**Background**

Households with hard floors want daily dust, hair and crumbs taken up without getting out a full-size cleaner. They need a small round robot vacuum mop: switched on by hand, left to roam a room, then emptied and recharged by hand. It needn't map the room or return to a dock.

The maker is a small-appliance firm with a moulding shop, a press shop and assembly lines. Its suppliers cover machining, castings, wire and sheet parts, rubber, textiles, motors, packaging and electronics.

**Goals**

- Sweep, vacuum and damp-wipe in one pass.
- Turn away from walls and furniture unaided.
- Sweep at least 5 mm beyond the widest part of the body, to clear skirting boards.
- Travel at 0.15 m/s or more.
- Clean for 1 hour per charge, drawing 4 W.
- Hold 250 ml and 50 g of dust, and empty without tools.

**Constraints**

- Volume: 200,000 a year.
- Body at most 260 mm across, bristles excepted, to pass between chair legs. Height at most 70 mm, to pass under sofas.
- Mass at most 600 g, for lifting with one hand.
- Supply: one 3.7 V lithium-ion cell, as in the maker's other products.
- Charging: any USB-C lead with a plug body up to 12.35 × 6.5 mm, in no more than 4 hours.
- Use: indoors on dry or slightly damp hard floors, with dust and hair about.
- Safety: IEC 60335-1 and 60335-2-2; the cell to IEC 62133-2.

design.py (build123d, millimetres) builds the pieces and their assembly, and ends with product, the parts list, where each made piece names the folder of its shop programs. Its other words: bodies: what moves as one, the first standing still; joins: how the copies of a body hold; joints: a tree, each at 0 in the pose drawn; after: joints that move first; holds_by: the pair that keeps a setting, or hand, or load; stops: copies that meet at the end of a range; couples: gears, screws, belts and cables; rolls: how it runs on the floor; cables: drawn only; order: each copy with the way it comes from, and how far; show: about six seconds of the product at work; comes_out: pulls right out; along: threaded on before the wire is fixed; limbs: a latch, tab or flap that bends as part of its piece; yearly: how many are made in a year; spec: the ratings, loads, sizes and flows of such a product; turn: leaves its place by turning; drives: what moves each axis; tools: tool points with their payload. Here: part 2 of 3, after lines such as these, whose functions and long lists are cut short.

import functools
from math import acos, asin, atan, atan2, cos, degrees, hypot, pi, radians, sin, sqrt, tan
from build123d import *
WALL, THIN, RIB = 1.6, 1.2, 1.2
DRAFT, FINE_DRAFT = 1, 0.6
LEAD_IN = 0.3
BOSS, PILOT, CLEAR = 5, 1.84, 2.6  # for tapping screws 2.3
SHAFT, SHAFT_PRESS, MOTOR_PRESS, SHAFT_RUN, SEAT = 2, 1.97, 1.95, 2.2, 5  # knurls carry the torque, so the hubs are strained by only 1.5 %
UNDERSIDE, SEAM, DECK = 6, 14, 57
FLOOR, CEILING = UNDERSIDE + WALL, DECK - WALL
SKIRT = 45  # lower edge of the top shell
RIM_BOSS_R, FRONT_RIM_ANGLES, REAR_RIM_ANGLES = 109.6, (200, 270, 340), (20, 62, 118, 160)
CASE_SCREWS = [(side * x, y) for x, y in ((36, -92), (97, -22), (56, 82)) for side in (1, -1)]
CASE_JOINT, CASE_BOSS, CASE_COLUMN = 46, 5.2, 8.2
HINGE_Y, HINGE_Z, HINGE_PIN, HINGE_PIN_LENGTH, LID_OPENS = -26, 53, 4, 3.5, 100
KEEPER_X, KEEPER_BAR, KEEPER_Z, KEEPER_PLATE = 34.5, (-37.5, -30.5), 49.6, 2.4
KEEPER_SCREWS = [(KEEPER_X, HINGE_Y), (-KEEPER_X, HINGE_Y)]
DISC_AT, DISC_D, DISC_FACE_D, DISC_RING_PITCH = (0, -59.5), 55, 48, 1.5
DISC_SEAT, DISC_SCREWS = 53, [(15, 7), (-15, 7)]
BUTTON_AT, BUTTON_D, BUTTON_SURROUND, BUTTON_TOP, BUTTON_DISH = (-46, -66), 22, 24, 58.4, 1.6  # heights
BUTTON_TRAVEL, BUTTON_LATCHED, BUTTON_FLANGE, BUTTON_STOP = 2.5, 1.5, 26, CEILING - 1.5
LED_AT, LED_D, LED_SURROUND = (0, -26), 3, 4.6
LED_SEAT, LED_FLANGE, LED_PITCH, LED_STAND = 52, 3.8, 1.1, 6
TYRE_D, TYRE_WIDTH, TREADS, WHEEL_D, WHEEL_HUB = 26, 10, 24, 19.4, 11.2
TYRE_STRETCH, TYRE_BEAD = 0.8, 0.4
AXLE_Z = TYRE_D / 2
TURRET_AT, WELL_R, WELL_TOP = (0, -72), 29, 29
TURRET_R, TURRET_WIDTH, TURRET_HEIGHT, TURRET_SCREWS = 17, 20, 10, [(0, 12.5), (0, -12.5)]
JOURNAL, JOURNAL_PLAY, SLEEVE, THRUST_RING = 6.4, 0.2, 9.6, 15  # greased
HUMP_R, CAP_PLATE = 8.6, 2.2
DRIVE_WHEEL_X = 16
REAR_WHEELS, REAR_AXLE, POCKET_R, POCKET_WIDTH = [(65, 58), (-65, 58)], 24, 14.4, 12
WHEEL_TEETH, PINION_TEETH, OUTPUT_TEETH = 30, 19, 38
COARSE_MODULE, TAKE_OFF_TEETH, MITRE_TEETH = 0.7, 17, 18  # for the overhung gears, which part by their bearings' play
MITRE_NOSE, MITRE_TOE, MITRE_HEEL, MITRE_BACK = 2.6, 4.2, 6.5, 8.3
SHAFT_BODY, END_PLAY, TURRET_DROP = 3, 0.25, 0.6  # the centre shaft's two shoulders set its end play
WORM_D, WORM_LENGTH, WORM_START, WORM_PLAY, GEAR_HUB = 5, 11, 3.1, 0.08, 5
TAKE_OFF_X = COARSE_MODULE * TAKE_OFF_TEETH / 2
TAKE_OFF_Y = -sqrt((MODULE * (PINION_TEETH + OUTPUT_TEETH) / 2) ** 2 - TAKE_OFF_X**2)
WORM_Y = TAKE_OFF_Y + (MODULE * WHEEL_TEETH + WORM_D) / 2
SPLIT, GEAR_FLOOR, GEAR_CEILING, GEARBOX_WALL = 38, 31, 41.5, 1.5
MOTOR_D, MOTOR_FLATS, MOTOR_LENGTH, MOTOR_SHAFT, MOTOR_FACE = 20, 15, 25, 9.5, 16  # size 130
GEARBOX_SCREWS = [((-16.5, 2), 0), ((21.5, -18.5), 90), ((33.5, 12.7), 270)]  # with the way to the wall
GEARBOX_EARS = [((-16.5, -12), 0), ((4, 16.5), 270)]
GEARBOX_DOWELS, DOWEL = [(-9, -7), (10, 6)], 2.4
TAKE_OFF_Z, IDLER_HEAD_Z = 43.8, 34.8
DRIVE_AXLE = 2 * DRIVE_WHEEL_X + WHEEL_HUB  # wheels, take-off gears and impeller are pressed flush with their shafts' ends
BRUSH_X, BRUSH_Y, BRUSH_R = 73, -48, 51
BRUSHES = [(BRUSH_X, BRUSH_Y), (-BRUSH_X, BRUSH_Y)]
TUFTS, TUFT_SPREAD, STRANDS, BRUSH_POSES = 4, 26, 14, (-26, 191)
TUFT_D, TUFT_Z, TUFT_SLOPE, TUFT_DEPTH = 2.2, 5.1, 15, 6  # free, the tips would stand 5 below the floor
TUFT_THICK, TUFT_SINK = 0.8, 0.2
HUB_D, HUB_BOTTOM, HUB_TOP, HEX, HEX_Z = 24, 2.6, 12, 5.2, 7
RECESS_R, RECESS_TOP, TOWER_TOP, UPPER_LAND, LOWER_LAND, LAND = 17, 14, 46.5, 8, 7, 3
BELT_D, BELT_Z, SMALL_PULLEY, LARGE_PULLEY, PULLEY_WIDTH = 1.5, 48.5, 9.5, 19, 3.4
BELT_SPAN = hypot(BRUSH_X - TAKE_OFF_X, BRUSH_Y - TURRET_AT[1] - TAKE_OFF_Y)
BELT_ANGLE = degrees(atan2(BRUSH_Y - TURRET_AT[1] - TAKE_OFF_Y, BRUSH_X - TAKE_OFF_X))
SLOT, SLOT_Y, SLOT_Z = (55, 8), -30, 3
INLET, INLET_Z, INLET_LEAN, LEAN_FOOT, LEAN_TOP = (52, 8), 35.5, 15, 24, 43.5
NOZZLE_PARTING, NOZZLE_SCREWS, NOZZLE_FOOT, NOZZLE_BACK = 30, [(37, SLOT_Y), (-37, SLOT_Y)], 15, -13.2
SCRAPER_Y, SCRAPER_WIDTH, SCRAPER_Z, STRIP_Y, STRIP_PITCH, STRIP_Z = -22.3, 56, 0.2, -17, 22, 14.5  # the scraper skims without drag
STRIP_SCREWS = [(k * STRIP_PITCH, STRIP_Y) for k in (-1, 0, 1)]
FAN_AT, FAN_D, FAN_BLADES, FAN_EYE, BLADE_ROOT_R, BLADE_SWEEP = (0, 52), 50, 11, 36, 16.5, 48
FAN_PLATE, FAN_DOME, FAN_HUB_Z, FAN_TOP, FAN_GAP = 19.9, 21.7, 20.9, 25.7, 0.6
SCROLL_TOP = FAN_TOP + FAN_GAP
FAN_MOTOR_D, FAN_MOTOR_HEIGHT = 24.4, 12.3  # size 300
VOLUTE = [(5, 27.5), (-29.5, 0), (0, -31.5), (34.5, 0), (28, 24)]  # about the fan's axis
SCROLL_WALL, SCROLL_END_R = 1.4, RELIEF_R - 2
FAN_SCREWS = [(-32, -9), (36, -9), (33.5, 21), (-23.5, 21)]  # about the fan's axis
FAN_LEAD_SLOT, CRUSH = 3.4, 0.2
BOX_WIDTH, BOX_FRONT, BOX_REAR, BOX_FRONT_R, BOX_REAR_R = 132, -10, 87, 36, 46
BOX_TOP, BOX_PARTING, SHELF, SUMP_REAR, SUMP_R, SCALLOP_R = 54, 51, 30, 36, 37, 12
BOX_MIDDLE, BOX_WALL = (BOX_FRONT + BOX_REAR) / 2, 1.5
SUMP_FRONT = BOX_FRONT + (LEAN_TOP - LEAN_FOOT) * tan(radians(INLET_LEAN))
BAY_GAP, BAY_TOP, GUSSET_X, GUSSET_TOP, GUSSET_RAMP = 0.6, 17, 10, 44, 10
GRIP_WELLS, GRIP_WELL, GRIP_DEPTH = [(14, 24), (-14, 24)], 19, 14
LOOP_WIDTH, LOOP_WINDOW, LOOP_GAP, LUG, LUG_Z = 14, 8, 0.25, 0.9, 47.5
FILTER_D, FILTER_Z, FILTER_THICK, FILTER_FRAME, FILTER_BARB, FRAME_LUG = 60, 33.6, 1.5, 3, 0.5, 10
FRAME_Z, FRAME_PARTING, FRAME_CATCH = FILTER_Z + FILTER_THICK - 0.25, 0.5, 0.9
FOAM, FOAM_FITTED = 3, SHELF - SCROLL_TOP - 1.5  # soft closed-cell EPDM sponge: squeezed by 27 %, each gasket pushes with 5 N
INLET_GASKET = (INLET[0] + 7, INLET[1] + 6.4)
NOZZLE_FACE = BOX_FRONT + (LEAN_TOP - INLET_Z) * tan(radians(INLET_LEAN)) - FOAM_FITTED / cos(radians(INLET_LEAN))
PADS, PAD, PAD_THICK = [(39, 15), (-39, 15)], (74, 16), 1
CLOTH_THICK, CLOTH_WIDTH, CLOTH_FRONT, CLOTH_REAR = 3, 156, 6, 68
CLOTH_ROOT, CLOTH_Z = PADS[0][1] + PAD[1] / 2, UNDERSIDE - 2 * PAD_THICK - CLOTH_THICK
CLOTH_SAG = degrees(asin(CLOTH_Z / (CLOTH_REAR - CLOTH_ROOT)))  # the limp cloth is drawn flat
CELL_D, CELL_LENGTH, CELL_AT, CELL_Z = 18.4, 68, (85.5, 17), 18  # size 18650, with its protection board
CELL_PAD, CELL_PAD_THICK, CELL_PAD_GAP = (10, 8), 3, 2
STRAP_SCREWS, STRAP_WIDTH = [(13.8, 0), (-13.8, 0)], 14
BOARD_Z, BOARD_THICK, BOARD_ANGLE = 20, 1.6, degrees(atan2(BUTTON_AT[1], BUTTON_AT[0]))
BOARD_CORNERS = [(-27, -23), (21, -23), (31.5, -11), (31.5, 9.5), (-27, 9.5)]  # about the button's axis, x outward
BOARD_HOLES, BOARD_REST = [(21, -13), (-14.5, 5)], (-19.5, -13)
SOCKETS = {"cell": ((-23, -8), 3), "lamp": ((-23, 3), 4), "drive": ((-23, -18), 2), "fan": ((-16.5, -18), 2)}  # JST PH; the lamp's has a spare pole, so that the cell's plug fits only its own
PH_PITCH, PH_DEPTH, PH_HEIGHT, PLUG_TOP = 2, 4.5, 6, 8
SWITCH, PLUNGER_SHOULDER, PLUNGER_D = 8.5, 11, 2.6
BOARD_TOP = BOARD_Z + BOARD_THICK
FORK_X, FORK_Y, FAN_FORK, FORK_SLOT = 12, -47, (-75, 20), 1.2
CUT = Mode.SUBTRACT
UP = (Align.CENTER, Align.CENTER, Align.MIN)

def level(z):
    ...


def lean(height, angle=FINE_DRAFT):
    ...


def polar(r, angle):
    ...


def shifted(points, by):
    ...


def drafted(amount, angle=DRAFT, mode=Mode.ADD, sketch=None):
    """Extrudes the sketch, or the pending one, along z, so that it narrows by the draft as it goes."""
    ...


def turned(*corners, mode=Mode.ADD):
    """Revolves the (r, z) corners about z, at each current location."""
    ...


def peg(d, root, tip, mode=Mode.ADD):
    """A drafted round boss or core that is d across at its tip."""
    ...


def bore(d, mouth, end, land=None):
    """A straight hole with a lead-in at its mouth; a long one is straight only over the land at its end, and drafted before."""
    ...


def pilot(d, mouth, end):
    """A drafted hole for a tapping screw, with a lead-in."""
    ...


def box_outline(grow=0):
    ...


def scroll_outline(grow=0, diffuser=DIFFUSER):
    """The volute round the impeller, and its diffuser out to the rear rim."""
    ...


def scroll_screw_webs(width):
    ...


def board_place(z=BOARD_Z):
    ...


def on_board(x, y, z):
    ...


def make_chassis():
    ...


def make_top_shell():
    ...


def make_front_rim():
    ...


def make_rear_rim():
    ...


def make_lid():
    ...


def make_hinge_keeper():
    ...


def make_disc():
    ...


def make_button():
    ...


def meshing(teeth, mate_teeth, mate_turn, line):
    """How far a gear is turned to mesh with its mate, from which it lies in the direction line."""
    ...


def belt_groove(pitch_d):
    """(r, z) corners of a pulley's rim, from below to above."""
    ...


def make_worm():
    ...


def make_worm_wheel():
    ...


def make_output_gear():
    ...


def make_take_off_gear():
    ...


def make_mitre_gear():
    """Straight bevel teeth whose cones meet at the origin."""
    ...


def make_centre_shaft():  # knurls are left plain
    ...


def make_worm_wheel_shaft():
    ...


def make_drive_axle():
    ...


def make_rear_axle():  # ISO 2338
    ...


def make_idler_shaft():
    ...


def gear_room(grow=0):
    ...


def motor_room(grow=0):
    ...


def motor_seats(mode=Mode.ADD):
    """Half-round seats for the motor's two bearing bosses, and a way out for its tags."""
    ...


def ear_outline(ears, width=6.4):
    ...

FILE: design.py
def make_gearbox_case():
    floor = WELL_TOP + GEARBOX_WALL
    with BuildPart() as case:
        with BuildSketch(level(SPLIT)):
            gear_room(GEARBOX_WALL)
            motor_room(GEARBOX_WALL)
            for at, way in GEARBOX_SCREWS:
                with Locations(Location(at, way)):
                    Rectangle(5, RIB + 0.2, align=(Align.MIN, Align.CENTER))
        drafted(WELL_TOP - SPLIT, FINE_DRAFT)
        with BuildSketch(level(SPLIT)):
            ear_outline(GEARBOX_EARS)
        extrude(amount=-GEARBOX_WALL)
        with BuildSketch(level(SPLIT)):
            gear_room()
            motor_room()
        drafted(floor - SPLIT, FINE_DRAFT, CUT)
        motor_seats(CUT)
        with Locations(*GEARBOX_DOWELS):
            turned((0, WELL_TOP), (DOWEL / 2, WELL_TOP), (DOWEL / 2, WELL_TOP - 1), (DOWEL / 2 - LEAD_IN, WELL_TOP - 1.5), (0, WELL_TOP - 1.5))
        # Journal for the turret, on a pad; the centre shaft runs in its tip, close to the mitre gear
        r, tip = JOURNAL / 2, AXLE_Z + MITRE_BACK + END_PLAY
        turned((0, tip), (r - LEAD_IN, tip), (r, tip + LEAD_IN), (r + lean(WELL_TOP - tip), WELL_TOP - LEAD_IN), (r + 0.4, WELL_TOP), (0, WELL_TOP))
        turned((0, floor), (THRUST_RING / 2, floor), (r, GEAR_FLOOR), (0, GEAR_FLOOR))
        bore(SHAFT_BODY + 0.2, GEAR_FLOOR, tip, SEAT)
        with Locations((TAKE_OFF_X, TAKE_OFF_Y)):
            peg(GEAR_HUB + 0.6, floor, GEAR_FLOOR)
            bore(SHAFT_RUN, GEAR_FLOOR, WELL_TOP - 2)
        with Locations(*[at for at, _ in GEARBOX_SCREWS]):
            peg(BOSS, SPLIT, WELL_TOP)
            peg(BOSS - 1, SPLIT, SPLIT + 0.6)
            pilot(PILOT, SPLIT + 0.6, floor - 0.2)
        with Locations(*[at for at, _ in GEARBOX_EARS]):
            bore(CLEAR, SPLIT, SPLIT - GEARBOX_WALL)
    return case.part


def make_gearbox_cover():
    top, hump = GEAR_CEILING + GEARBOX_WALL, SPLIT + MOTOR_FLATS / 2
    with BuildPart() as cover:
        with BuildSketch(level(SPLIT)):
            ear_outline(GEARBOX_SCREWS)
        extrude(amount=2)
        for room, ceiling in ((gear_room, GEAR_CEILING), (motor_room, hump)):
            with BuildSketch(level(SPLIT)):
                room(GEARBOX_WALL)
            drafted(ceiling + GEARBOX_WALL - SPLIT, FINE_DRAFT)
        for room, ceiling in ((gear_room, GEAR_CEILING), (motor_room, hump)):
            with BuildSketch(level(SPLIT)):
                room()
            drafted(ceiling - SPLIT, FINE_DRAFT, CUT)
        motor_seats(CUT)
        with Locations((-TAKE_OFF_X, TAKE_OFF_Y)):
            peg(GEAR_HUB + 0.6, GEAR_CEILING, IDLER_HEAD_Z + 0.3)
        with Locations((0, 0), (TAKE_OFF_X, TAKE_OFF_Y), (-TAKE_OFF_X, TAKE_OFF_Y)):
            peg(GEAR_HUB + 0.2, top, TAKE_OFF_Z - 0.2)
        with Locations((0, 0), (TAKE_OFF_X, TAKE_OFF_Y)):
            bore(SHAFT_RUN, GEAR_CEILING, TAKE_OFF_Z)
        with Locations((-TAKE_OFF_X, TAKE_OFF_Y)):
            bore(SHAFT_RUN, IDLER_HEAD_Z + 0.3, TAKE_OFF_Z, LAND)
        with Locations(*[at for at, _ in GEARBOX_SCREWS]):
            peg(BOSS - 0.8, SPLIT, SPLIT + 0.6, CUT)
            peg(CLEAR, SPLIT, SPLIT + 2, CUT)
    return cover.part


def turret_outline(grow=0):
    Circle(TURRET_R + grow)
    Rectangle(TURRET_WIDTH + 2 * grow, 2 * TURRET_R + 2, mode=Mode.INTERSECT)


def make_turret():
    """About the point where the axle crosses the swivel axis."""
    ceiling, foot, top = TURRET_HEIGHT - WALL, MITRE_HEEL + TURRET_DROP, WELL_TOP - AXLE_Z - 0.3
    with BuildPart() as turret:
        with BuildSketch():
            turret_outline()
        drafted(TURRET_HEIGHT)
        with BuildSketch():
            turret_outline(-WALL)
        drafted(ceiling, DRAFT, CUT)
        # Sleeve on the gearbox's journal; its foot meets the mitre gear only when the robot is lifted
        r = SLEEVE / 2
        turned((0, foot), (r, foot), (r + 0.05, TURRET_HEIGHT), (r, top - LEAD_IN), (r - LEAD_IN, top), (0, top))
        bore(JOURNAL + JOURNAL_PLAY, top, foot, MITRE_BACK + END_PLAY - foot)
        with Locations(*TURRET_SCREWS):
            peg(BOSS + 1.4, ceiling, 0)
            peg(BOSS - 1, 0, -0.6)
            pilot(PILOT, -0.6, ceiling - 0.4)
        Cylinder(SHAFT_RUN / 2, 2 * TURRET_WIDTH, rotation=(0, 90, 0), mode=CUT)
    return turret.part


def make_turret_cap():
    with BuildPart() as cap:
        Cylinder(HUMP_R, TURRET_WIDTH + 2, rotation=(0, 90, 0))
        with BuildSketch():
            Rectangle(TURRET_WIDTH, 3 * HUMP_R)
        drafted(-2 * HUMP_R, DRAFT, Mode.INTERSECT)
        with BuildSketch():
            turret_outline()
        drafted(-CAP_PLATE)
        with BuildPart(mode=CUT):
            Cylinder(HUMP_R - 1.4, TURRET_WIDTH, rotation=(0, 90, 0))
            with BuildSketch():
                Rectangle(TURRET_WIDTH - 2 * WALL, 3 * HUMP_R)
            drafted(-2 * HUMP_R, FINE_DRAFT, Mode.INTERSECT)
        Cylinder(SHAFT_RUN / 2, 2 * TURRET_WIDTH, rotation=(0, 90, 0), mode=CUT)
        with Locations(*TURRET_SCREWS):
            peg(BOSS - 0.8, 0, -0.6, CUT)
            peg(CLEAR, 0, -CAP_PLATE, CUT)
    return cap.part


def wheel(bore_d):
    r, half, hub, web = WHEEL_D / 2, TYRE_WIDTH / 2, WHEEL_HUB / 2, 0.7
    upper = [(2.3, hub), (2.4, web), (r - THIN - 0.1, web), (r - THIN, half), (r - 0.4, half), (r - 0.06, half - 0.5), (r, 0.8)]
    with BuildPart() as body:
        turned((0, hub), *upper, (r + TYRE_BEAD, 0), *[(x, -z) for x, z in upper[::-1]], (0, -hub))
        for way in (1, -1):
            with BuildSketch():
                with PolarLocations(r / 2 + 0.6, 5):
                    Rectangle(r - 2.8, 1.3)
            drafted(way * (half - 1.5))
        bore(bore_d, -hub, hub, SEAT)
    return body.part


def make_drive_wheel():
    return wheel(SHAFT_PRESS)


def make_rear_wheel():
    return wheel(SHAFT_RUN)


def make_tyre():
    r, inner, half = TYRE_D / 2, (WHEEL_D - TYRE_STRETCH) / 2, TYRE_WIDTH / 2
    with BuildPart() as tyre:
        with BuildSketch(Plane.XZ) as section:
            with BuildLine():
                Polyline((r - 0.5, half), (inner, half), (inner, -half), (r - 0.5, -half))
                ThreePointArc((r - 0.5, -half), (r, 0), (r - 0.5, half))
            make_face()
            fillet(section.vertices().group_by(Axis.X)[-1], 1)
        revolve(axis=Axis.Z)
        # Tread blocks each side of a centre band
        for way in (1, -1):
            with BuildSketch(level(way * 0.8)):
                with PolarLocations(r, TREADS):
                    Rectangle(2, 1)
            extrude(amount=way * half, mode=CUT)
    return tyre.part


def make_brush_pulley():
    top, land_z = BELT_Z + PULLEY_WIDTH / 2, RECESS_TOP - WALL + LAND
    rim, web = belt_groove(LARGE_PULLEY), BELT_Z - PULLEY_WIDTH / 2
    upper, lower, dish_r = UPPER_LAND / 2, LOWER_LAND / 2, LARGE_PULLEY / 2 - 2.2
    with BuildPart() as pulley:
        turned((0, HUB_TOP), (lower - LEAD_IN, HUB_TOP), (lower, HUB_TOP + LEAD_IN), (lower + lean(LAND), land_z), (upper - lean(LAND), TOWER_TOP - LAND), (upper, TOWER_TOP), (upper + 1.4, TOWER_TOP), (upper + 1.4, web), *rim, (0, top))
        turned((upper + 0.1, web + 1.5), (dish_r - 0.1, web + 1.5), (dish_r, top), (upper, top), mode=CUT)
        with BuildSketch(level(web + 1.5)):
            with PolarLocations((upper + dish_r) / 2, 4):
                Rectangle(dish_r - upper + 1, RIB)
        extrude(amount=top - web - 1.5)
        with BuildSketch(level(HUB_TOP)):
            RegularPolygon(HEX / 2, 6, major_radius=False)
        drafted(HEX_Z - HUB_TOP, FINE_DRAFT)
        turned((HEX / 2 - 0.5, HEX_Z), (HEX / 2 + 0.7, HEX_Z), (HEX / 2 + 0.7, HEX_Z + 1.2), mode=CUT)  # lead-in
        peg(LOWER_LAND - 2.8, top, land_z, CUT)
        pilot(PILOT, HEX_Z, land_z)
    return pulley.part


def tuft_places():
    """Where each tuft leaves the hub: its x runs outward and down to the floor."""
    return [Rot(0, 0, k * 360 / TUFTS) * Pos(HUB_D / 2, 0, TUFT_Z) * Rot(0, TUFT_SLOPE, 0) for k in range(TUFTS)]


def brush_hub_moulding():
    r, floor = HUB_D / 2, HUB_BOTTOM + WALL
    with BuildPart() as hub:
        turned((0, HUB_BOTTOM), (r - 5, HUB_BOTTOM), (r - 4.6, HUB_BOTTOM + 0.4), (r - 3.6, HUB_BOTTOM + 0.4), (r - 3.2, HUB_BOTTOM), (r - 0.8, HUB_BOTTOM), (r, HUB_BOTTOM + 0.8),
               (r + 0.15, HUB_TOP - 1), (r - 1.2, HUB_TOP - 1), (r - 1.35, floor), (0, floor))
        with BuildSketch(level(floor)):
            with PolarLocations(r / 2 + 1.2, TUFTS):
                Rectangle(r - 3.6, TUFT_D + 2)
        drafted(4.8)
        peg(HEX + 3.8, floor, HUB_TOP)
        with BuildSketch(level(HUB_TOP)):
            RegularPolygon(HEX / 2 + 0.08, 6, major_radius=False)
        drafted(HEX_Z - HUB_TOP, FINE_DRAFT, CUT)
        turned((0, HUB_TOP), (HEX / 2 + 0.8, HUB_TOP), (HEX / 2 - 0.2, HUB_TOP - 1), (0, HUB_TOP - 1), mode=CUT)  # lead-in
        peg(BOSS, HUB_BOTTOM, HEX_Z - WALL, CUT)
        peg(CLEAR, HEX_Z, HEX_Z - WALL, CUT)
    return hub.part


def make_brush_hub():
    with BuildPart() as hub:
        add(brush_hub_moulding())
        with Locations(*[place * Rot(0, 90, 0) for place in tuft_places()]):
            turned((0, 1), (TUFT_D / 2, 1), (TUFT_D / 2, -TUFT_DEPTH), (0, -TUFT_DEPTH - 0.3 * TUFT_D), mode=CUT)
    return hub.part


def make_tuft():
    length, step, fan = BRUSH_R - HUB_D / 2 + 3, TUFT_SPREAD / STRANDS, []
    for k in range(STRANDS):
        at, reach = (k + 0.5) * step - TUFT_SPREAD / 2, length - (0, 1.4, 0.5, 2, 0.2)[k % 5]
        fan += [polar(12, at - step / 2), polar(reach, at - 0.36 * step), polar(reach, at + 0.36 * step)]
    tip = (Rot(0, -TUFT_SLOPE, 0) * Pos(BRUSH_R - HUB_D / 2 + 1, 0, TUFT_THICK / 2 - TUFT_SINK - TUFT_Z)).position
    with BuildPart() as tuft:
        with BuildSketch(Plane.XZ):
            with BuildLine(mode=Mode.PRIVATE) as bow:
                TangentArc((0, 0), (tip.X, tip.Z), tangent=(1, 0))
            SlotArc(bow.wire(), TUFT_THICK)
        extrude(amount=length, both=True)
        with BuildSketch():
            Polygon(*shifted([(3.3, -0.8), *fan, polar(12, TUFT_SPREAD / 2), (3.3, 0.8)], (-3, 0)), align=None)
        extrude(amount=length, both=True, mode=Mode.INTERSECT)
        with Locations(Rot(0, 90, 0)):
            turned((0, 0.2 - TUFT_DEPTH), (TUFT_D / 2 + 0.04, 0.2 - TUFT_DEPTH), (TUFT_D / 2 + 0.04, 1), (0.6, 5), (0, 5))
    return tuft.part


def make_belt():  # as fitted, stretched by a fifth
    small, large = SMALL_PULLEY / 2, LARGE_PULLEY / 2
    x, y = polar(1, 90 + degrees(asin((large - small) / BELT_SPAN)))
    with BuildPart() as belt:
        with BuildLine() as run:
            Line((small * x, -small * y), (BELT_SPAN + large * x, -large * y))
            ThreePointArc((BELT_SPAN + large * x, -large * y), (BELT_SPAN + large, 0), (BELT_SPAN + large * x, large * y))
            Line((BELT_SPAN + large * x, large * y), (small * x, small * y))
            ThreePointArc((small * x, small * y), (-small, 0), (small * x, -small * y))
        with BuildSketch(Plane(run.wire() @ 0, x_dir=(0, 0, 1), z_dir=run.wire() % 0)):
            Circle(BELT_D / 2)
        sweep()
    return belt.part


def make_impeller():
    r, dome_r, hub_r, foot = FAN_D / 2, FAN_MOTOR_D / 2 + 2.2, GEAR_HUB / 2, FAN_PLATE + THIN / 2
    tip_r = r - THIN / 2 - 0.1
    with BuildPart() as impeller:
        # A whole back plate, with a low dome over the motor, which stands in the air stream below it
        turned((0, FAN_HUB_Z), (hub_r, FAN_HUB_Z), (hub_r + 0.1, FAN_DOME), (dome_r, FAN_DOME), (dome_r + 2, FAN_PLATE), (r, FAN_PLATE), (r, FAN_PLATE + THIN), (dome_r + 2.5, FAN_PLATE + THIN),
               (dome_r + 0.5, FAN_DOME + THIN), (hub_r + 0.2, FAN_DOME + THIN), (hub_r, FAN_TOP), (0, FAN_TOP))
        # Blades swept back to 25 degrees, which run close under the cover
        with BuildSketch(level(foot)):
            with PolarLocations(0, FAN_BLADES):
                with BuildLine(mode=Mode.PRIVATE) as camber:
                    ThreePointArc(polar(BLADE_ROOT_R, 0), polar(sqrt(BLADE_ROOT_R * tip_r), -BLADE_SWEEP / 2), polar(tip_r, -BLADE_SWEEP))
                SlotArc(camber.wire(), THIN)
        drafted(FAN_TOP - foot)
        bore(MOTOR_PRESS, FAN_HUB_Z, FAN_TOP)
    return impeller.part


def make_fan_cover():
    with BuildPart() as cover:
        with BuildSketch(level(SCROLL_TOP)):
            scroll_outline(SCROLL_WALL)
            scroll_screw_webs(6)
            with Locations((0, BOX_REAR)):
                RectangleRounded(2 * GUSSET_X + 5, 22, 2)
            with Locations(*shifted(FAN_SCREWS, FAN_AT)):
                Circle(3.2)
                Circle(CLEAR / 2, mode=CUT)
            Circle(SCROLL_END_R, mode=Mode.INTERSECT)
            # Inlet grille
            with Locations(FAN_AT):
                Circle(FAN_EYE / 2, mode=CUT)
                Circle(11.2)
                Circle(9.8, mode=CUT)
                Circle(3.5)
                with PolarLocations(0, 8), Locations((11, 0)):
                    Rectangle(17, 1.4, rotation=12)
        extrude(amount=1.5)
        # Spigot inside the volute, and a tongue that closes the slot over the motor's lead
        with BuildSketch(level(SCROLL_TOP)):
            scroll_outline(-0.2, [])
            with BuildSketch(mode=CUT):
                scroll_outline(-0.2 - 1, [])
            with Locations(FAN_AT):
                Rectangle(4 * FAN_D, FAN_D, align=(Align.CENTER, Align.MAX), mode=Mode.INTERSECT)
        extrude(amount=-1.5)
        with BuildSketch(level(SCROLL_TOP)):
            with Locations((FAN_AT[0] + VOLUTE[1][0] - SCROLL_WALL / 2, FAN_AT[1])):
                Rectangle(SCROLL_WALL, FAN_LEAD_SLOT - 0.3)
        drafted(FLOOR + 2.4 - SCROLL_TOP, FINE_DRAFT)
        # Two gussets with a long lead-in, which back the dust box against the inlet gasket
        top = SCROLL_TOP + 1.5
        foot, knee = (BOX_REAR - lean(BOX_PARTING - z, DRAFT) for z in (top, INLET_Z))
        crest = knee + lean(GUSSET_TOP - INLET_Z, GUSSET_RAMP)
        with BuildPart():
            with BuildSketch(Plane.YZ):
                Polygon((foot, top), (knee, INLET_Z), (crest, GUSSET_TOP), (crest + 1.5, GUSSET_TOP), (foot + 10, top), align=None)
            extrude(amount=FAN_D / 2, both=True)
            with BuildSketch(level(top)):
                with Locations((0, BOX_REAR)), GridLocations(2 * GUSSET_X, 0, 2, 1):
                    Rectangle(WALL, 24)
            drafted(BOX_TOP - top, FINE_DRAFT, Mode.INTERSECT)
    return cover.part


def nozzle_passage(reach):
    """The nozzle's outlet, from the riser out through the gasket face."""
    with BuildPart(mode=Mode.PRIVATE) as passage:
        for y, grow in ((SLOT_Y + 2.5, -0.2), (NOZZLE_FACE + reach, lean(reach))):
            with BuildSketch(Plane.XZ.offset(-y)):
                with Locations((0, INLET_Z)):
                    Rectangle(INLET[0] + 2 * grow, INLET[1] + 2 * grow)
        loft(ruled=True)
    return passage.part


def inlet_place():
    """The nozzle's face, which leans back so that the dust box comes down on the gasket; z points at the box."""
    return Location((0, NOZZLE_FACE, INLET_Z), (INLET_LEAN - 90, 0, 0))


def make_nozzle():
    roof = INLET_Z + INLET[1] / 2
    width, depth = (size + 2 * THIN + 2 * lean(NOZZLE_PARTING - SLOT_Z) for size in SLOT)
    with BuildPart() as nozzle:
        # Riser
        with BuildSketch(level(NOZZLE_PARTING)):
            with Locations((0, SLOT_Y)):
                RectangleRounded(width, depth, 3.5)
        drafted(SLOT_Z - NOZZLE_PARTING, FINE_DRAFT)
        # Elbow, and the face for the gasket
        with BuildSketch(level(NOZZLE_PARTING)):
            with Locations((0, SLOT_Y)):
                RectangleRounded(width, depth, 3.5)
                Rectangle(INLET[0] + 2 * WALL, NOZZLE_BACK - SLOT_Y + 0.5, align=(Align.CENTER, Align.MIN))
        drafted(roof + 1.5 - NOZZLE_PARTING)
        half = INLET_GASKET[1] / 2
        with BuildPart():
            with BuildSketch(level(INLET_Z - half)):
                with Locations((0, NOZZLE_BACK)):
                    Rectangle(INLET_GASKET[0], 8, align=(Align.CENTER, Align.MIN))
            drafted(2 * half, FINE_DRAFT)
            split(bisect_by=Plane(inlet_place()), keep=Keep.BOTTOM)
        # Stand for the indicator, with a slot for its lead
        with Locations(LED_AT):
            peg(LED_STAND, roof + 1.5, LED_SEAT + 0.8)
            peg(LED_D, LED_SEAT, roof + 1.5, CUT)
            bore(LED_FLANGE + 0.1, LED_SEAT + 0.8, LED_SEAT)
        with BuildSketch(level(roof + 1.5)):
            with Locations(LED_AT):
                Rectangle(LED_D - 0.2, LED_STAND, align=(Align.CENTER, Align.MAX))
        drafted(DECK - roof, -FINE_DRAFT, CUT)
        # Two hollow legs for the screws
        with BuildSketch(level(NOZZLE_PARTING)):
            with Locations((0, SLOT_Y)):
                SlotCenterToCenter(2 * NOZZLE_SCREWS[0][0], 8.4)
        extrude(amount=1.5)
        with Locations(*NOZZLE_SCREWS):
            peg(7.4, NOZZLE_PARTING, NOZZLE_FOOT)
            peg(BOSS, NOZZLE_PARTING + 1.5, NOZZLE_FOOT + WALL, CUT)
            peg(CLEAR, NOZZLE_FOOT + WALL, NOZZLE_FOOT, CUT)
        with BuildSketch(level(SLOT_Z)):
            with Locations((0, SLOT_Y)):
                RectangleRounded(*SLOT, 2)
        drafted(roof - SLOT_Z, FINE_DRAFT, CUT)
        add(nozzle_passage(3), mode=CUT)
    return nozzle.part


def make_scraper():
    with BuildPart() as scraper:
        with BuildSketch(level(FLOOR)):
            Rectangle(SCRAPER_WIDTH + 3, 3.2)
        extrude(amount=THIN)
        with BuildSketch(level(FLOOR)):
            Rectangle(SCRAPER_WIDTH, THIN)
        drafted(SCRAPER_Z - FLOOR, 1.5)
    return scraper.part


def make_clamp_strip():
    bar = SCRAPER_Y - STRIP_Y
    with BuildPart() as strip:
        with BuildSketch(level(STRIP_Z)):
            with Locations((0, -1)):
                RectangleRounded(SCRAPER_WIDTH + 3, 10.6, 1)
            with GridLocations(STRIP_PITCH, 0, 3, 1):
                Circle(CLEAR / 2, mode=CUT)
        extrude(amount=WALL)
        for y, foot in ((bar, FLOOR + THIN - 0.15), (3.6, FLOOR)):
            with BuildSketch(level(STRIP_Z)):
                with Locations((0, y)):
                    Rectangle(SCRAPER_WIDTH, 1.3)
            drafted(foot - STRIP_Z)
    return strip.part


def box_room(inset, top, shelf, sump):
    """The dust box's shape: shallow over the fan, with a deep sump ahead of it, and a front that leans round the inlet."""
    with BuildPart(mode=Mode.PRIVATE) as room:
        with BuildSketch(level(top)):
            box_outline(-inset)
        drafted(sump - top)
        with BuildSketch(level(shelf)):
            with Locations(FAN_AT):
                Circle(SUMP_R + inset - lean(SHELF - FLOOR, DRAFT))
            with Locations((0, SUMP_REAR - inset)):
                Rectangle(2 * BOX_WIDTH, BOX_WIDTH, align=(Align.CENTER, Align.MIN))
        drafted(-shelf, -DRAFT, CUT)
        with BuildSketch(Plane.YZ.offset(-BOX_WIDTH)):
            knee = SUMP_FRONT + inset
            Polygon((BOX_FRONT + inset, 0), (knee + lean(LEAN_FOOT, DRAFT), 0), (knee, LEAN_FOOT), (BOX_FRONT + inset, LEAN_TOP), align=None)
        extrude(amount=2 * BOX_WIDTH, mode=CUT)
        chamfer(room.faces().sort_by(Axis.Z)[0].edges(), 2 - 0.6 * inset)  # leads the box into its bay
    return room.part


def box_inlet(reach):
    with BuildPart(mode=Mode.PRIVATE) as window:
        with BuildSketch(Plane.XZ.offset(-SUMP_FRONT - 1)):
            with Locations((0, INLET_Z)):
                RectangleRounded(*INLET, 1)
        extrude(amount=reach)
    return window.part


def filter_hook_windows():
    """The room under the two barbs of the filter's seat, open through the shelf; the felt covers it."""
    r, catch = FILTER_D / 2, FRAME_Z + FRAME_CATCH - 0.1
    with BuildPart(mode=Mode.PRIVATE) as windows:
        with Locations(FAN_AT):
            turned((r - 1.3, SHELF), (r + 0.1, SHELF), (r, catch), (r - FILTER_BARB, catch + FILTER_BARB), (r - 1.2, catch + FILTER_BARB))
        with BuildSketch(level(SHELF)):
            with Locations(FAN_AT):
                Rectangle(FRAME_LUG + 0.6, 2 * FILTER_D)
        drafted(BOX_TOP - SHELF, DRAFT, Mode.INTERSECT)
    return windows.part


def make_dust_box():
    shelf, r, top = SHELF + BOX_WALL, FILTER_D / 2, FRAME_Z + FILTER_FRAME
    with BuildPart() as box:
        add(box_room(0, BOX_PARTING, SHELF, FLOOR))
        chamfer(box.faces().filter_by(Plane.XY).sort_by(Axis.Z)[1].edges().sort_by(Axis.Y)[-1], 1)  # rides down the gussets
        with BuildSketch(level(BOX_PARTING)):  # the rim tapers, to lead the cover's loops on
            box_outline()
        drafted(BOX_TOP - BOX_PARTING, 11)
        # Lugs for the loops, each under a ramp of 28 degrees
        with BuildSketch(level(BOX_PARTING)):
            with Locations((0, BOX_MIDDLE)):
                Rectangle(BOX_WIDTH + 2 * LUG, LOOP_WINDOW - 1)
        drafted(LUG_Z - BOX_PARTING, FINE_DRAFT)
        with BuildSketch(Plane.XZ.offset(-BOX_MIDDLE)):
            with Locations((0, BOX_PARTING)):
                Trapezoid(BOX_WIDTH + 2 * LUG, BOX_TOP - BOX_PARTING, 62, align=(Align.CENTER, Align.MIN))
        extrude(amount=(LOOP_WINDOW - 1) / 2, both=True)
        add(box_room(BOX_WALL, BOX_TOP, shelf, FLOOR + BOX_WALL), mode=CUT)
        add(box_inlet(8), mode=CUT)
        # Seat for the filter, on ribs round the outlet, with two barbs and two keyways for its frame
        with Locations(FAN_AT):
            turned((r - 3.2, shelf), (r + THIN + 0.2, shelf), (r + THIN + 0.1, top), (r + LEAD_IN, top), (r, top - LEAD_IN), (r, FILTER_Z), (r - 3.2, FILTER_Z))
        with BuildPart():
            with Locations(FAN_AT):
                turned((r - FILTER_BARB, FILTER_Z), (r + 0.5, FILTER_Z), (r + 0.5, top), (r + LEAD_IN, top), (r - FILTER_BARB, top - 1.4))
                Box(FRAME_LUG, 2 * FILTER_D, BOX_TOP, align=UP, mode=Mode.INTERSECT)
        add(filter_hook_windows(), mode=CUT)
        with BuildSketch(level(shelf)):
            with Locations(FAN_AT), PolarLocations((r + FAN_EYE / 2) / 2, 8):
                Rectangle(r - FAN_EYE / 2 - 4, 1)
        extrude(amount=FILTER_Z - shelf)
        with BuildSketch(level(top)):
            with Locations(FAN_AT):
                Rectangle(FILTER_D + 4, WALL + 0.6)
        drafted(-FILTER_FRAME - 0.2, DRAFT, CUT)
        with Locations(FAN_AT):
            peg(FAN_EYE, shelf, SHELF, CUT)
    return box.part


def loop_windows(mode=Mode.ADD):
    """The windows of the cover's two loops, open upward."""
    with BuildSketch(level(BOX_TOP + THIN), mode=Mode.PRIVATE) as plan:
        with Locations((0, BOX_MIDDLE)), GridLocations(BOX_WIDTH + 4, 0, 2, 1):
            Rectangle(4, LOOP_WINDOW)
    drafted(LUG_Z - 0.1 - BOX_TOP - THIN, FINE_DRAFT, mode, plan.sketch)


def make_box_cover():
    inner, foot = BOX_WIDTH / 2 + LOOP_GAP, LUG_Z - 2.6
    with BuildPart() as cover:
        with BuildSketch(level(BOX_TOP)):
            box_outline()
            with Locations((0, BOX_MIDDLE)):
                Rectangle(2 * (inner + THIN), LOOP_WIDTH)
        extrude(amount=THIN)
        # Skirt inside the box's rim, whose lower half tapers to find it
        for z, inset, angle in ((BOX_TOP, 0.2, DRAFT), (BOX_TOP - 3, 0.2 + lean(3, DRAFT), 16)):
            with BuildSketch(level(z)):
                box_outline(-BOX_WALL - inset)
            drafted(-3, angle)
        with BuildSketch(level(BOX_TOP)):
            box_outline(-BOX_WALL - 0.2 - WALL)
        drafted(-6, -FINE_DRAFT, CUT)
        # Two wells for finger and thumb, which lift the box by the bar between them
        for z, grow, mode in ((BOX_TOP, THIN, Mode.ADD), (BOX_TOP + THIN, 0, CUT)):
            with BuildSketch(level(z)):
                with Locations(*GRIP_WELLS):
                    RectangleRounded(GRIP_WELL + 2 * grow, GRIP_WELL + 2 * grow, 4 + grow)
            drafted(-GRIP_DEPTH, DRAFT, mode)
        # Two loops that snap under the box's lugs, and are pulled outward to open it
        with BuildPart():
            with BuildSketch(level(BOX_TOP)):
                with Locations((0, BOX_MIDDLE)), GridLocations(2 * inner + THIN, 0, 2, 1):
                    Rectangle(THIN, LOOP_WIDTH)
            drafted(foot - BOX_TOP, FINE_DRAFT)
            with BuildSketch(Plane.XZ.offset(-BOX_MIDDLE)):
                Polygon((-inner - 0.65, foot), (inner + 0.65, foot), (inner, foot + 1.2), (-inner, foot + 1.2), align=None)
            extrude(amount=LOOP_WIDTH, both=True, mode=CUT)
        loop_windows(CUT)
    return cover.part


def make_filter():
    with BuildPart() as cloth:
        Cylinder(FILTER_D / 2, FILTER_THICK, align=UP)
    return cloth.part


def make_filter_frame():
    r, lug_r = FILTER_D / 2 - FILTER_BARB - 0.3, FILTER_D / 2 - 0.1
    with BuildPart() as frame:
        # Two lugs, square to the spoke, where the ring gives: 8 N on, 14 N off
        turned((r - 1, 0), (lug_r - 0.5, 0), (lug_r, FRAME_PARTING), (lug_r, FRAME_CATCH), (r - 1, FRAME_CATCH + lug_r - r + 1))
        Box(FRAME_LUG, 2 * FILTER_D, 4 * FILTER_FRAME, mode=Mode.INTERSECT)
        turned((r - 2, 0), (r, 0), (r, FRAME_PARTING), (r - 0.1, FILTER_FRAME), (r - 1.9, FILTER_FRAME))
        with BuildSketch():
            Rectangle(FILTER_D + 2 * THIN, WALL)  # its ends are keys
        drafted(FILTER_FRAME)
        with BuildSketch(level(FILTER_FRAME)):  # grip, which the box's cover holds down
            Rectangle(16, WALL - 0.15)
        drafted(BOX_TOP - FRAME_Z - FILTER_FRAME, FINE_DRAFT)
    return frame.part


def make_inlet_gasket():
    with BuildPart() as gasket:
        with BuildSketch():
            RectangleRounded(*INLET_GASKET, 1.5)
            RectangleRounded(*INLET, 1, mode=CUT)
        extrude(amount=FOAM)
    return gasket.part


def make_fan_gasket():
    with BuildPart() as gasket:
        with BuildSketch():
            Circle(FAN_EYE / 2 + 5)
            Circle(FAN_EYE / 2 + 1, mode=CUT)
        extrude(amount=FOAM)
    return gasket.part

def make_mop_cloth():
    half, shoulder = CLOTH_WIDTH / 2, CLOTH_ROOT + 3
    with BuildPart() as cloth:
        with BuildSketch() as plan:
            with BuildLine():
                Polyline((-half, shoulder), (-half, CLOTH_FRONT), (half, CLOTH_FRONT), (half, shoulder))
                ThreePointArc((half, shoulder), (0, CLOTH_REAR), (-half, shoulder))
            make_face()
            fillet(plan.vertices(), 3)
        extrude(amount=CLOTH_THICK)
    return cloth.part


def make_pad():
    with BuildPart() as pad:
        Box(*PAD, PAD_THICK, align=UP)
    return pad.part


def make_cell_strap():
    with BuildPart() as strap:
        with BuildSketch(Plane.XZ):
            Circle(CELL_D / 2 + WALL)
            Rectangle(2 * STRAP_SCREWS[0][0] + 7, 2 * WALL)
            Circle(CELL_D / 2, mode=CUT)
        extrude(amount=STRAP_WIDTH, both=True)
        with BuildSketch():
            RectangleRounded(2 * STRAP_SCREWS[0][0] + 6, STRAP_WIDTH, 3)
        drafted(CELL_D, DRAFT, Mode.INTERSECT)
        with Locations(*STRAP_SCREWS):
            peg(CLEAR, WALL, 0, CUT)
    return strap.part


def make_cell_pad():
    with BuildPart() as pad:
        with BuildSketch():
            RectangleRounded(*CELL_PAD, 1)
        extrude(amount=CELL_PAD_THICK)
    return pad.part


def make_board():
    with BuildPart() as board:
        with BuildSketch():
            Polygon(*BOARD_CORNERS, align=None)
            with Locations(*BOARD_HOLES):
                Circle(2.7 / 2, mode=CUT)
        extrude(amount=BOARD_THICK)
    return board.part


def make_cell():  # 18650
    with BuildPart() as cell:
        Cylinder(CELL_D / 2, CELL_LENGTH)
        chamfer(cell.edges().filter_by(GeomType.CIRCLE), 0.4)
    return cell.part


def make_drive_motor():  # size 130
    with BuildPart() as motor:
        with BuildSketch():
            Circle(MOTOR_D / 2)
            Rectangle(MOTOR_FLATS, MOTOR_D + 1, mode=Mode.INTERSECT)
        extrude(amount=-MOTOR_LENGTH)
        Cylinder(3, 1.6, align=UP)
        with Locations((0, 0, -MOTOR_LENGTH - 2)):
            Cylinder(5, 2, align=UP)
        with Locations((0, 0, -MOTOR_LENGTH - 4)), GridLocations(0, MOTOR_FLATS, 1, 2):
            Box(0.4, 2, 4, align=UP)
        turned((0, 1.6), (1.03, 1.6), (1.03, -3), (6, -3), (6, -20), (1.03, -20), (1.03, -MOTOR_LENGTH), (0, -MOTOR_LENGTH), mode=CUT)
    return motor.part


def make_drive_rotor():
    with BuildPart() as rotor:
        turned((0, MOTOR_SHAFT), (0.8, MOTOR_SHAFT), (1, MOTOR_SHAFT - 0.2), (1, -3.2), (5.7, -3.2), (5.7, -19.8), (1, -19.8), (1, -MOTOR_LENGTH), (0, -MOTOR_LENGTH))
    return rotor.part


def make_fan_motor():  # size 300
    r, top = FAN_MOTOR_D / 2, FAN_MOTOR_HEIGHT
    with BuildPart() as motor:
        turned((0, 0), (r - 0.4, 0), (r, 0.4), (r, top - 0.3), (r - 0.3, top), (3.1, top), (3.1, top + 0.6), (1.03, top + 0.6), (1.03, top - 2), (8, top - 2), (8, 3), (1.03, 3), (1.03, 1), (0, 1))
        with Locations((-r, 0, 1.2)), GridLocations(0, 1.6, 1, 2):
            Box(4, 1, 0.4)
    return motor.part


def make_fan_rotor():
    end, top = FAN_TOP - FLOOR, FAN_MOTOR_HEIGHT
    with BuildPart() as rotor:
        turned((0, 1), (1, 1), (1, 3.2), (7.7, 3.2), (7.7, top - 2.2), (1, top - 2.2), (1, end - 0.2), (0.8, end), (0, end))
    return rotor.part


def make_switch():
    with BuildPart() as switch:
        Box(SWITCH, SWITCH, SWITCH, align=UP)
        with Locations((0, 0, SWITCH - 3 - BUTTON_TRAVEL)):
            Box(4.2, 4.2, SWITCH, align=UP, mode=CUT)
    return switch.part


def make_plunger():
    with BuildPart() as plunger:
        with Locations((0, 0, SWITCH - 3)):
            Box(4, 4, PLUNGER_SHOULDER - SWITCH + 3, align=UP)
        with Locations((0, 0, PLUNGER_SHOULDER)):
            Cylinder(PLUNGER_D / 2, 2.8, align=UP)
    return plunger.part


def make_socket(poles):  # JST PH
    with BuildPart() as socket:
        Box(PH_DEPTH, PH_PITCH * poles + 1.9, PH_HEIGHT, align=UP)
        with Locations((0, 0, 1.5)):
            Box(PH_DEPTH - 1, PH_PITCH * poles + 0.9, PH_HEIGHT, align=UP, mode=CUT)
            with Locations((PH_DEPTH / 2, 0)):
                Box(2, 1.4, PH_HEIGHT, align=UP, mode=CUT)
    return socket.part


def make_plug(poles):  # JST PH
    with BuildPart() as plug:
        with Locations((0, 0, 1.5)):
            Box(PH_DEPTH - 0.96, PH_PITCH * poles + 0.94, PH_HEIGHT, align=UP)
            with Locations((PH_DEPTH / 2 - 0.5, 0)):
                Box(1, 1.2, PH_HEIGHT, align=UP)
        with Locations((0, 0, PLUG_TOP - 1)):
            Box(PH_DEPTH, PH_PITCH * poles + 1.8, 1, align=UP)
    return plug.part


def make_indicator():  # 3 mm LED with three legs
    with BuildPart() as led:
        Cylinder(LED_D / 2, 5.2, align=UP)
        fillet(led.edges().sort_by(Axis.Z)[-1], 1.4)
        Cylinder(LED_FLANGE / 2, 1, align=UP)
        with Locations((0, 0, -4)), GridLocations(LED_PITCH, 0, 3, 1):
            Box(0.4, 0.4, 4, align=UP)
    return led.part


def make_screw(d, length):
    """Pan-head tapping screw with a cross recess."""
    head_r, head = 0.95 * d, 0.83 * d
    with BuildPart() as screw:
        turned((0, -length), (0.1 * d, -length), (d / 2, 0.8 * d - length), (d / 2, 0), (head_r, 0), (head_r, 0.55 * head), (0.63 * d, head), (0, head))
        with Locations((0, 0, head)):
            Box(d, 0.22 * d, head, mode=CUT)
            Box(0.22 * d, d, head, mode=CUT)
    return screw.part


def in_gearbox(x, y, z=0):
    return (TURRET_AT[0] + x, TURRET_AT[1] + y, z)


def across(at, way=1):
    """A place whose z lies along x."""
    return Plane(at, x_dir=(0, 0, 1), z_dir=(way, 0, 0)).location


def from_above(places, z):
    return [Location((x, y, z)) for x, y, *_ in places]


def from_below(places, z):
    return [Location((x, y, z), (180, 0, 0)) for x, y, *_ in places]


CROSSING, WORM_AT = in_gearbox(0, 0, AXLE_Z), in_gearbox(WORM_START, WORM_Y, SPLIT)
TAKE_OFF_AT, IDLER_AT = in_gearbox(TAKE_OFF_X, TAKE_OFF_Y), in_gearbox(-TAKE_OFF_X, TAKE_OFF_Y)
HINGE_AT = (0, HINGE_Y, HINGE_Z)

if __name__ == "__main__":
    screw, short_screw, case_screw = make_screw(2.3, 8), make_screw(2.3, 6), make_screw(2.6, 8)
    take_off_gear, mitre_gear, belt, brush_pulley, brush_hub, tuft = make_take_off_gear(), make_mitre_gear(), make_belt(), make_brush_pulley(), make_brush_hub(), make_tuft()
    drive_wheel, rear_wheel, rear_axle, tyre, pad, socket, plug = make_drive_wheel(), make_rear_wheel(), make_rear_axle(), make_tyre(), make_pad(), make_socket(2), make_plug(2)
    output_turn = meshing(OUTPUT_TEETH, PINION_TEETH, 90, degrees(atan2(-TAKE_OFF_Y, -TAKE_OFF_X)))
    drive_motor_place = across(in_gearbox(MOTOR_FACE, WORM_Y, SPLIT), -1)
    drive_wheel_places = [across(in_gearbox(side * DRIVE_WHEEL_X, 0, AXLE_Z)) for side in (1, -1)]
    rear_wheel_places = [across((x, y, AXLE_Z)) for x, y in REAR_WHEELS]
    brush_places = [Location(at, turn) for at, turn in zip(BRUSHES, BRUSH_POSES)]
    cell_socket_place, lamp_socket_place, *socket_places = [board_place(BOARD_TOP) * Pos(*at) for at, _ in SOCKETS.values()]
    mop_place = Location((0, CLOTH_ROOT, CLOTH_Z), (-CLOTH_SAG, 0, 0)) * Pos(0, -CLOTH_ROOT)
    assembly = Compound(children=[
        Location() * make_chassis(),  # Chassis-1
        Location() * make_top_shell(),  # Top shell-1
        Location() * make_front_rim(),  # Front rim-1
        Location() * make_rear_rim(),  # Rear rim-1
        Location() * make_lid(),  # Lid-1
        Location() * make_hinge_keeper(),  # Hinge keeper-1
        Location(DISC_AT) * make_disc(),  # Disc-1
        Location(BUTTON_AT) * make_button(),  # Button-1
        Location((*LED_AT, LED_SEAT)) * make_indicator(),  # Indicator-1
        Location(TURRET_AT) * make_gearbox_case(),  # Gearbox case-1
        Location(TURRET_AT) * make_gearbox_cover(),  # Gearbox cover-1
        drive_motor_place * make_drive_motor(),  # Drive motor-1
        drive_motor_place * make_drive_rotor(),  # Drive rotor-1
        across(WORM_AT) * Rot(0, 0, 90) * make_worm(),  # Worm-1
        Location(TAKE_OFF_AT, 90) * make_worm_wheel(),  # Worm wheel-1
        Location(TAKE_OFF_AT) * Pos(0, 0, WELL_TOP + 0.2) * make_worm_wheel_shaft(),  # Worm wheel shaft-1
        Location(TURRET_AT, output_turn) * make_output_gear(),  # Output gear-1
        Location(CROSSING) * Pos(0, 0, MITRE_NOSE) * make_centre_shaft(),  # Centre shaft-1
        Location(IDLER_AT) * Pos(0, 0, IDLER_HEAD_Z) * make_idler_shaft(),  # Idler shaft-1
        Location(TAKE_OFF_AT) * take_off_gear,  # Take off gear-1
        Location(IDLER_AT, meshing(TAKE_OFF_TEETH, TAKE_OFF_TEETH, 0, 180)) * take_off_gear,  # Take off gear-2
        Location(CROSSING) * make_turret(),  # Turret-1
        Location(CROSSING) * make_turret_cap(),  # Turret cap-1
        Location(CROSSING) * mitre_gear,  # Mitre gear-1
        across(CROSSING, -1) * Rot(0, 0, 180 / MITRE_TEETH) * mitre_gear,  # Mitre gear-2
        across(CROSSING) * Pos(0, 0, -DRIVE_AXLE / 2) * make_drive_axle(),  # Drive axle-1
        *[place * drive_wheel for place in drive_wheel_places],  # Drive wheel
        *[place * rear_wheel for place in rear_wheel_places],  # Rear wheel
        *[place * Pos(0, 0, -REAR_AXLE / 2) * rear_axle for place in rear_wheel_places],  # Rear axle
        *[place * tyre for place in drive_wheel_places + rear_wheel_places],  # Tyre
        Location(TAKE_OFF_AT, BELT_ANGLE) * Pos(0, 0, BELT_Z) * belt,  # Belt-1
        Location(IDLER_AT, 180 - BELT_ANGLE) * Pos(0, 0, BELT_Z) * belt,  # Belt-2
        *[place * brush_pulley for place in brush_places],  # Brush pulley
        *[place * brush_hub for place in brush_places],  # Brush hub
        *[place * spot * tuft for place in brush_places for spot in tuft_places()],  # Tuft
        Location((*FAN_AT, FLOOR)) * make_fan_motor(),  # Fan motor-1
        Location((*FAN_AT, FLOOR)) * make_fan_rotor(),  # Fan rotor-1
        Location(FAN_AT) * make_impeller(),  # Impeller-1
        Location() * make_fan_cover(),  # Fan cover-1
        Location((*FAN_AT, SCROLL_TOP + 1.5)) * make_fan_gasket(),  # Fan gasket-1
        Location() * make_nozzle(),  # Nozzle-1
        inlet_place() * make_inlet_gasket(),  # Inlet gasket-1
        Location((0, SCRAPER_Y)) * make_scraper(),  # Scraper-1
        Location((0, STRIP_Y)) * make_clamp_strip(),  # Clamp strip-1
        Location() * make_dust_box(),  # Dust box-1
        Location() * make_box_cover(),  # Box cover-1
        Location((*FAN_AT, FILTER_Z)) * make_filter(),  # Filter-1
        Location((*FAN_AT, FRAME_Z)) * make_filter_frame(),  # Filter frame-1
        *[place * pad for place in from_above(PADS, UNDERSIDE - PAD_THICK)],  # Hook pad
        *[mop_place * place * pad for place in from_above(PADS, CLOTH_THICK)],  # Loop pad
        mop_place * make_mop_cloth(),  # Mop cloth-1
        Location((*CELL_AT, CELL_Z), (90, 0, 0)) * make_cell(),  # Cell-1
        Location((CELL_AT[0], CELL_AT[1] + CELL_LENGTH / 2, CELL_Z - 4.5), (-90, 0, 0)) * make_cell_pad(),  # Cell pad-1
        Location((*CELL_AT, CELL_Z)) * make_cell_strap(),  # Cell strap-1
        board_place() * make_board(),  # Board-1
        board_place(BOARD_TOP) * make_switch(),  # Switch-1
        board_place(BOARD_TOP) * make_plunger(),  # Plunger-1
        cell_socket_place * make_socket(3),  # Cell socket-1
        cell_socket_place * make_plug(3),  # Cell plug-1
        lamp_socket_place * make_socket(4),  # Lamp socket-1
        lamp_socket_place * make_plug(4),  # Lamp plug-1
        *[place * socket for place in socket_places],  # Socket
        *[place * plug for place in socket_places],  # Plug
        *[place * screw for place in from_above([in_gearbox(*at) for at, _ in GEARBOX_SCREWS], SPLIT + 2)],  # Screw
        *[place * screw for place in from_above([in_gearbox(*at) for at, _ in GEARBOX_EARS], SPLIT)],  # Screw
        *[place * screw for place in from_below(shifted(TURRET_SCREWS, TURRET_AT), AXLE_Z - CAP_PLATE)],  # Screw
        *[place * screw for place in from_above(NOZZLE_SCREWS, NOZZLE_FOOT + WALL)],  # Screw
        *[place * screw for place in from_above(shifted(FAN_SCREWS, FAN_AT), SCROLL_TOP + 1.5)],  # Screw
        *[place * screw for place in from_above(shifted(STRAP_SCREWS, CELL_AT), CELL_Z + WALL)],  # Screw
        *[place * screw for place in from_above([on_board(x, y, 0) for x, y in BOARD_HOLES], BOARD_TOP)],  # Screw
        *[place * screw for place in from_below(BRUSHES, HEX_Z - WALL)],  # Screw
        *[place * screw for place in from_below([polar(RIM_BOSS_R, angle) for angle in FRONT_RIM_ANGLES + REAR_RIM_ANGLES], SKIRT)],  # Screw
        *[place * screw for place in from_above(STRIP_SCREWS, STRIP_Z + WALL)],  # Screw
        *[place * screw for place in from_below(KEEPER_SCREWS, KEEPER_Z - KEEPER_PLATE)],  # Screw
        *[place * short_screw for place in from_below(shifted(DISC_SCREWS, DISC_AT), DISC_SEAT - THIN)],  # Short screw
        *[place * case_screw for place in from_below(CASE_SCREWS, CASE_JOINT - WALL)],  # Case screw
    ])


def made(name, material, finish, **more):
    return {name: {"folder": name.lower().replace(" ", "_"), "material": material, "finish": finish, **more}}


def copies(name, first, last):
    return [f"{name}-{k}" for k in range(first, last + 1)]


def hinge(name, on, at, axis, **more):
    return {"name": name, "type": "hinge", "on": on, "moves": name, "at": list(at), "axis": list(axis), **more}


def put(names, way, travel, **more):
    return {"put": [names] if isinstance(names, str) else names, "from": list(way), "travel": travel, **more}


def wire(colour, start, route, lift, socket_name, pole, d=1.1):
    """One core of a lead: from a terminal, along the lead's route, and down into its plug."""
    (x, y), poles = SOCKETS[socket_name]
    pin_y = y + PH_PITCH * (pole - (poles - 1) / 2)
    points = [*start, *[(px, py, pz + lift) for px, py, pz in route], on_board(x, pin_y, BOARD_TOP + PLUG_TOP + 2), on_board(x, pin_y, BOARD_TOP + PLUG_TOP)]
    ways = [(Vector(points[min(k + 1, len(points) - 1)]) - Vector(points[max(k - 1, 0)])).normalized() for k in range(len(points))]
    ways[-2] = Vector(0, 0, -1)
    return {"d": d, "finish": f"{colour} plastic", "through": [["frame", list(point), list(way)] for point, way in zip(points, ways)]}


ABOVE, BELOW, ALONG_X, BACK_X = (0, 0, 1), (0, 0, -1), (1, 0, 0), (-1, 0, 0)
DECK_BLACK, GLOSS_BLACK, BLACK, WHITE = "#47464b plastic", "#28282e plastic", "#1c1c1e plastic", "white plastic"
# Both motors are ordered with carbon brushes and a knurled shaft; the knurls are left plain
DRIVE_MOTOR, FAN_MOTOR = "DC motor size 130, 3.7 V 2 W 7500 rpm", "DC motor size 300, 3.7 V 2 W 10000 rpm"
PUSH_SWITCH, FASTENER = "latching push switch 8.5 x 8.5, 30 V 0.3 A, travel 2.5, with return spring", "hook-and-loop tape 16 x 74, adhesive hooks and sew-on loops"
CELL_END, TAG_X = CELL_AT[1] - CELL_LENGTH / 2, MOTOR_FACE + MOTOR_LENGTH + 4
FORKS = [(k * FORK_X, FORK_Y) for k in (1.5, 1, -1, -1.5)]
CELL_ROUTE = [(74, -27, 25), (56, -33, 28), (36, -43, 31), *[(x, y, 31.2) for x, y in FORKS], (-26, -43, 34), (-34, -41, 36)]
DRIVE_ROUTE = [(53, -60, 38), (40, -49, 37), *[(x, y, 34.2) for x, y in FORKS], (-28, -40, 39), (-41, -36, 38.5)]
FAN_ROUTE = [(-45, 48, 9.5), (-56, 39.5, 10), (-69, 39, 10), *[(FAN_FORK[0], FAN_FORK[1] + k, 10) for k in (6, 0, -6)], (-73, -10, 12), (-66, -26, 24), (-57, -38, 36)]
LAMP_ROUTE = [(-4, -39, 43.5), (-14, -47, 41.5), (-25, -50, 37)]  # it stays with the chassis, 15 clear of the nearest belt

product = {
    "name": "Round robot vacuum mop",
    "yearly": 200000,
    "pieces": {
        **made("Chassis", "ABS", BLACK), **made("Top shell", "ABS", DECK_BLACK), **made("Front rim", "ABS", GLOSS_BLACK), **made("Rear rim", "ABS", GLOSS_BLACK),
        **made("Lid", "ABS", DECK_BLACK), **made("Hinge keeper", "ABS", BLACK), **made("Disc", "ABS", DECK_BLACK), **made("Button", "ABS", GLOSS_BLACK),
        **made("Gearbox case", "acetal (POM)", BLACK), **made("Gearbox cover", "acetal (POM)", BLACK), **made("Turret", "PA6", BLACK), **made("Turret cap", "acetal (POM)", BLACK),
        **made("Worm", "acetal (POM)", WHITE), **made("Worm wheel", "PA6", WHITE), **made("Output gear", "acetal (POM)", WHITE),
        **made("Take off gear", "acetal (POM)", WHITE), **made("Mitre gear", "acetal (POM)", WHITE),
        **made("Worm wheel shaft", "cold-heading steel C10C", "nickel"), **made("Centre shaft", "cold-heading steel C10C", "nickel"),
        **made("Idler shaft", "cold-heading steel C10C", "nickel"), **made("Drive axle", "cold-heading steel C10C", "nickel"),
        **made("Drive wheel", "acetal (POM)", BLACK), **made("Rear wheel", "acetal (POM)", BLACK), **made("Tyre", "rubber NR", "black rubber"),
        **made("Brush pulley", "acetal (POM)", BLACK), **made("Brush hub", "PP", BLACK),
        **made("Impeller", "PP", "#d5d8dc plastic"), **made("Fan cover", "ABS", BLACK), **made("Nozzle", "ABS", "#b4b8c4 plastic"),
        **made("Scraper", "TPE", "#b4b4b0 plastic"), **made("Clamp strip", "ABS", BLACK),
        **made("Dust box", "PP", "#a9adb4 plastic"), **made("Box cover", "PP", "#a9adb4 plastic"), **made("Filter frame", "PP", "#a9adb4 plastic"),
        **made("Filter", "felt", "white felt"), **made("Fan gasket", "foam", "dark grey foam"), **made("Inlet gasket", "foam", "dark grey foam"),
        **made("Mop cloth", "fabric", "#d8c87a fabric"), **made("Cell pad", "foam", "dark grey foam"), **made("Cell strap", "ABS", BLACK), **made("Board", "FR4", "green"),
        "Drive motor": {"bought": DRIVE_MOTOR, "finish": "zinc steel", "grams": 11},
        "Drive rotor": {"bought": DRIVE_MOTOR, "finish": "steel", "grams": 6},
        "Fan motor": {"bought": FAN_MOTOR, "finish": "zinc steel", "grams": 15},
        "Fan rotor": {"bought": FAN_MOTOR, "finish": "steel", "grams": 6},
        "Cell": {"bought": "lithium-ion cell 18650, 3.7 V 1200 mAh, with protection board, thermistor and lead", "finish": "#1565d0 plastic", "grams": 36},
        "Switch": {"bought": PUSH_SWITCH, "finish": "grey plastic", "grams": 0.8},
        "Plunger": {"bought": PUSH_SWITCH, "finish": WHITE, "grams": 0.2},
        "Cell socket": {"bought": "JST B3B-PH-K socket, 2 A", "finish": WHITE, "material": "PA6", "grams": 0.2},
        "Cell plug": {"bought": "JST PHR-3 plug, 2 A", "finish": WHITE, "material": "PA6", "grams": 0.2},
        "Lamp socket": {"bought": "JST B4B-PH-K socket, 2 A", "finish": WHITE, "material": "PA6", "grams": 0.25},
        "Lamp plug": {"bought": "JST PHR-4 plug, 2 A", "finish": WHITE, "material": "PA6", "grams": 0.25},
        "Socket": {"bought": "JST B2B-PH-K socket, 2 A", "finish": WHITE, "material": "PA6", "grams": 0.15},
        "Plug": {"bought": "JST PHR-2 plug, 2 A", "finish": WHITE, "material": "PA6", "grams": 0.15},
        "Indicator": {"bought": "two-colour 3 mm LED, red and blue, common anode, 20 mA", "finish": "#30323c plastic", "grams": 0.15},
        "Belt": {"bought": "round silicone belt 1.5 x 165, 60 Shore A", "finish": "#d0d0d0 rubber", "material": "silicone", "grams": 0.4},
        "Tuft": {"bought": "tuft of nylon bristles 0.15 x 45, with anchor staple", "finish": BLACK, "material": "PA6", "grams": 0.25},
        "Hook pad": {"bought": FASTENER, "finish": "white fabric", "material": "fabric", "grams": 0.5},
        "Loop pad": {"bought": FASTENER, "finish": "white fabric", "material": "fabric", "grams": 0.4},
        "Rear axle": {"bought": "ISO2338 2x24"},
        "Screw": {"bought": "TAPPING 2.3x8"},
        "Short screw": {"bought": "TAPPING 2.3x6"},
        "Case screw": {"bought": "TAPPING 2.6x8"},
    },
    "bodies": {
        "frame": ["Chassis-1"],
        "turret": ["Turret-1", "Turret cap-1", *copies("Screw", 6, 7)],
        "wheels": ["Drive axle-1", "Mitre gear-2", *copies("Drive wheel", 1, 2), *copies("Tyre", 1, 2)],
        "centre shaft": ["Centre shaft-1", "Mitre gear-1", "Output gear-1"],
        "worm wheel": ["Worm wheel shaft-1", "Worm wheel-1", "Take off gear-1"],
        "idler": ["Idler shaft-1", "Take off gear-2"],
        "worm": ["Drive rotor-1", "Worm-1"],
        "left brush": ["Brush pulley-1", "Brush hub-1", "Screw-18", *copies("Tuft", 1, TUFTS)],
        "right brush": ["Brush pulley-2", "Brush hub-2", "Screw-19", *copies("Tuft", TUFTS + 1, 2 * TUFTS)],
        "left rear wheel": ["Rear wheel-1", "Tyre-3"],
        "right rear wheel": ["Rear wheel-2", "Tyre-4"],
        "fan": ["Fan rotor-1", "Impeller-1"],
        "lid": ["Lid-1"],
        "button": ["Button-1", "Plunger-1"],
        "dust box": ["Dust box-1", "Box cover-1", "Filter-1", "Filter frame-1"],
    },
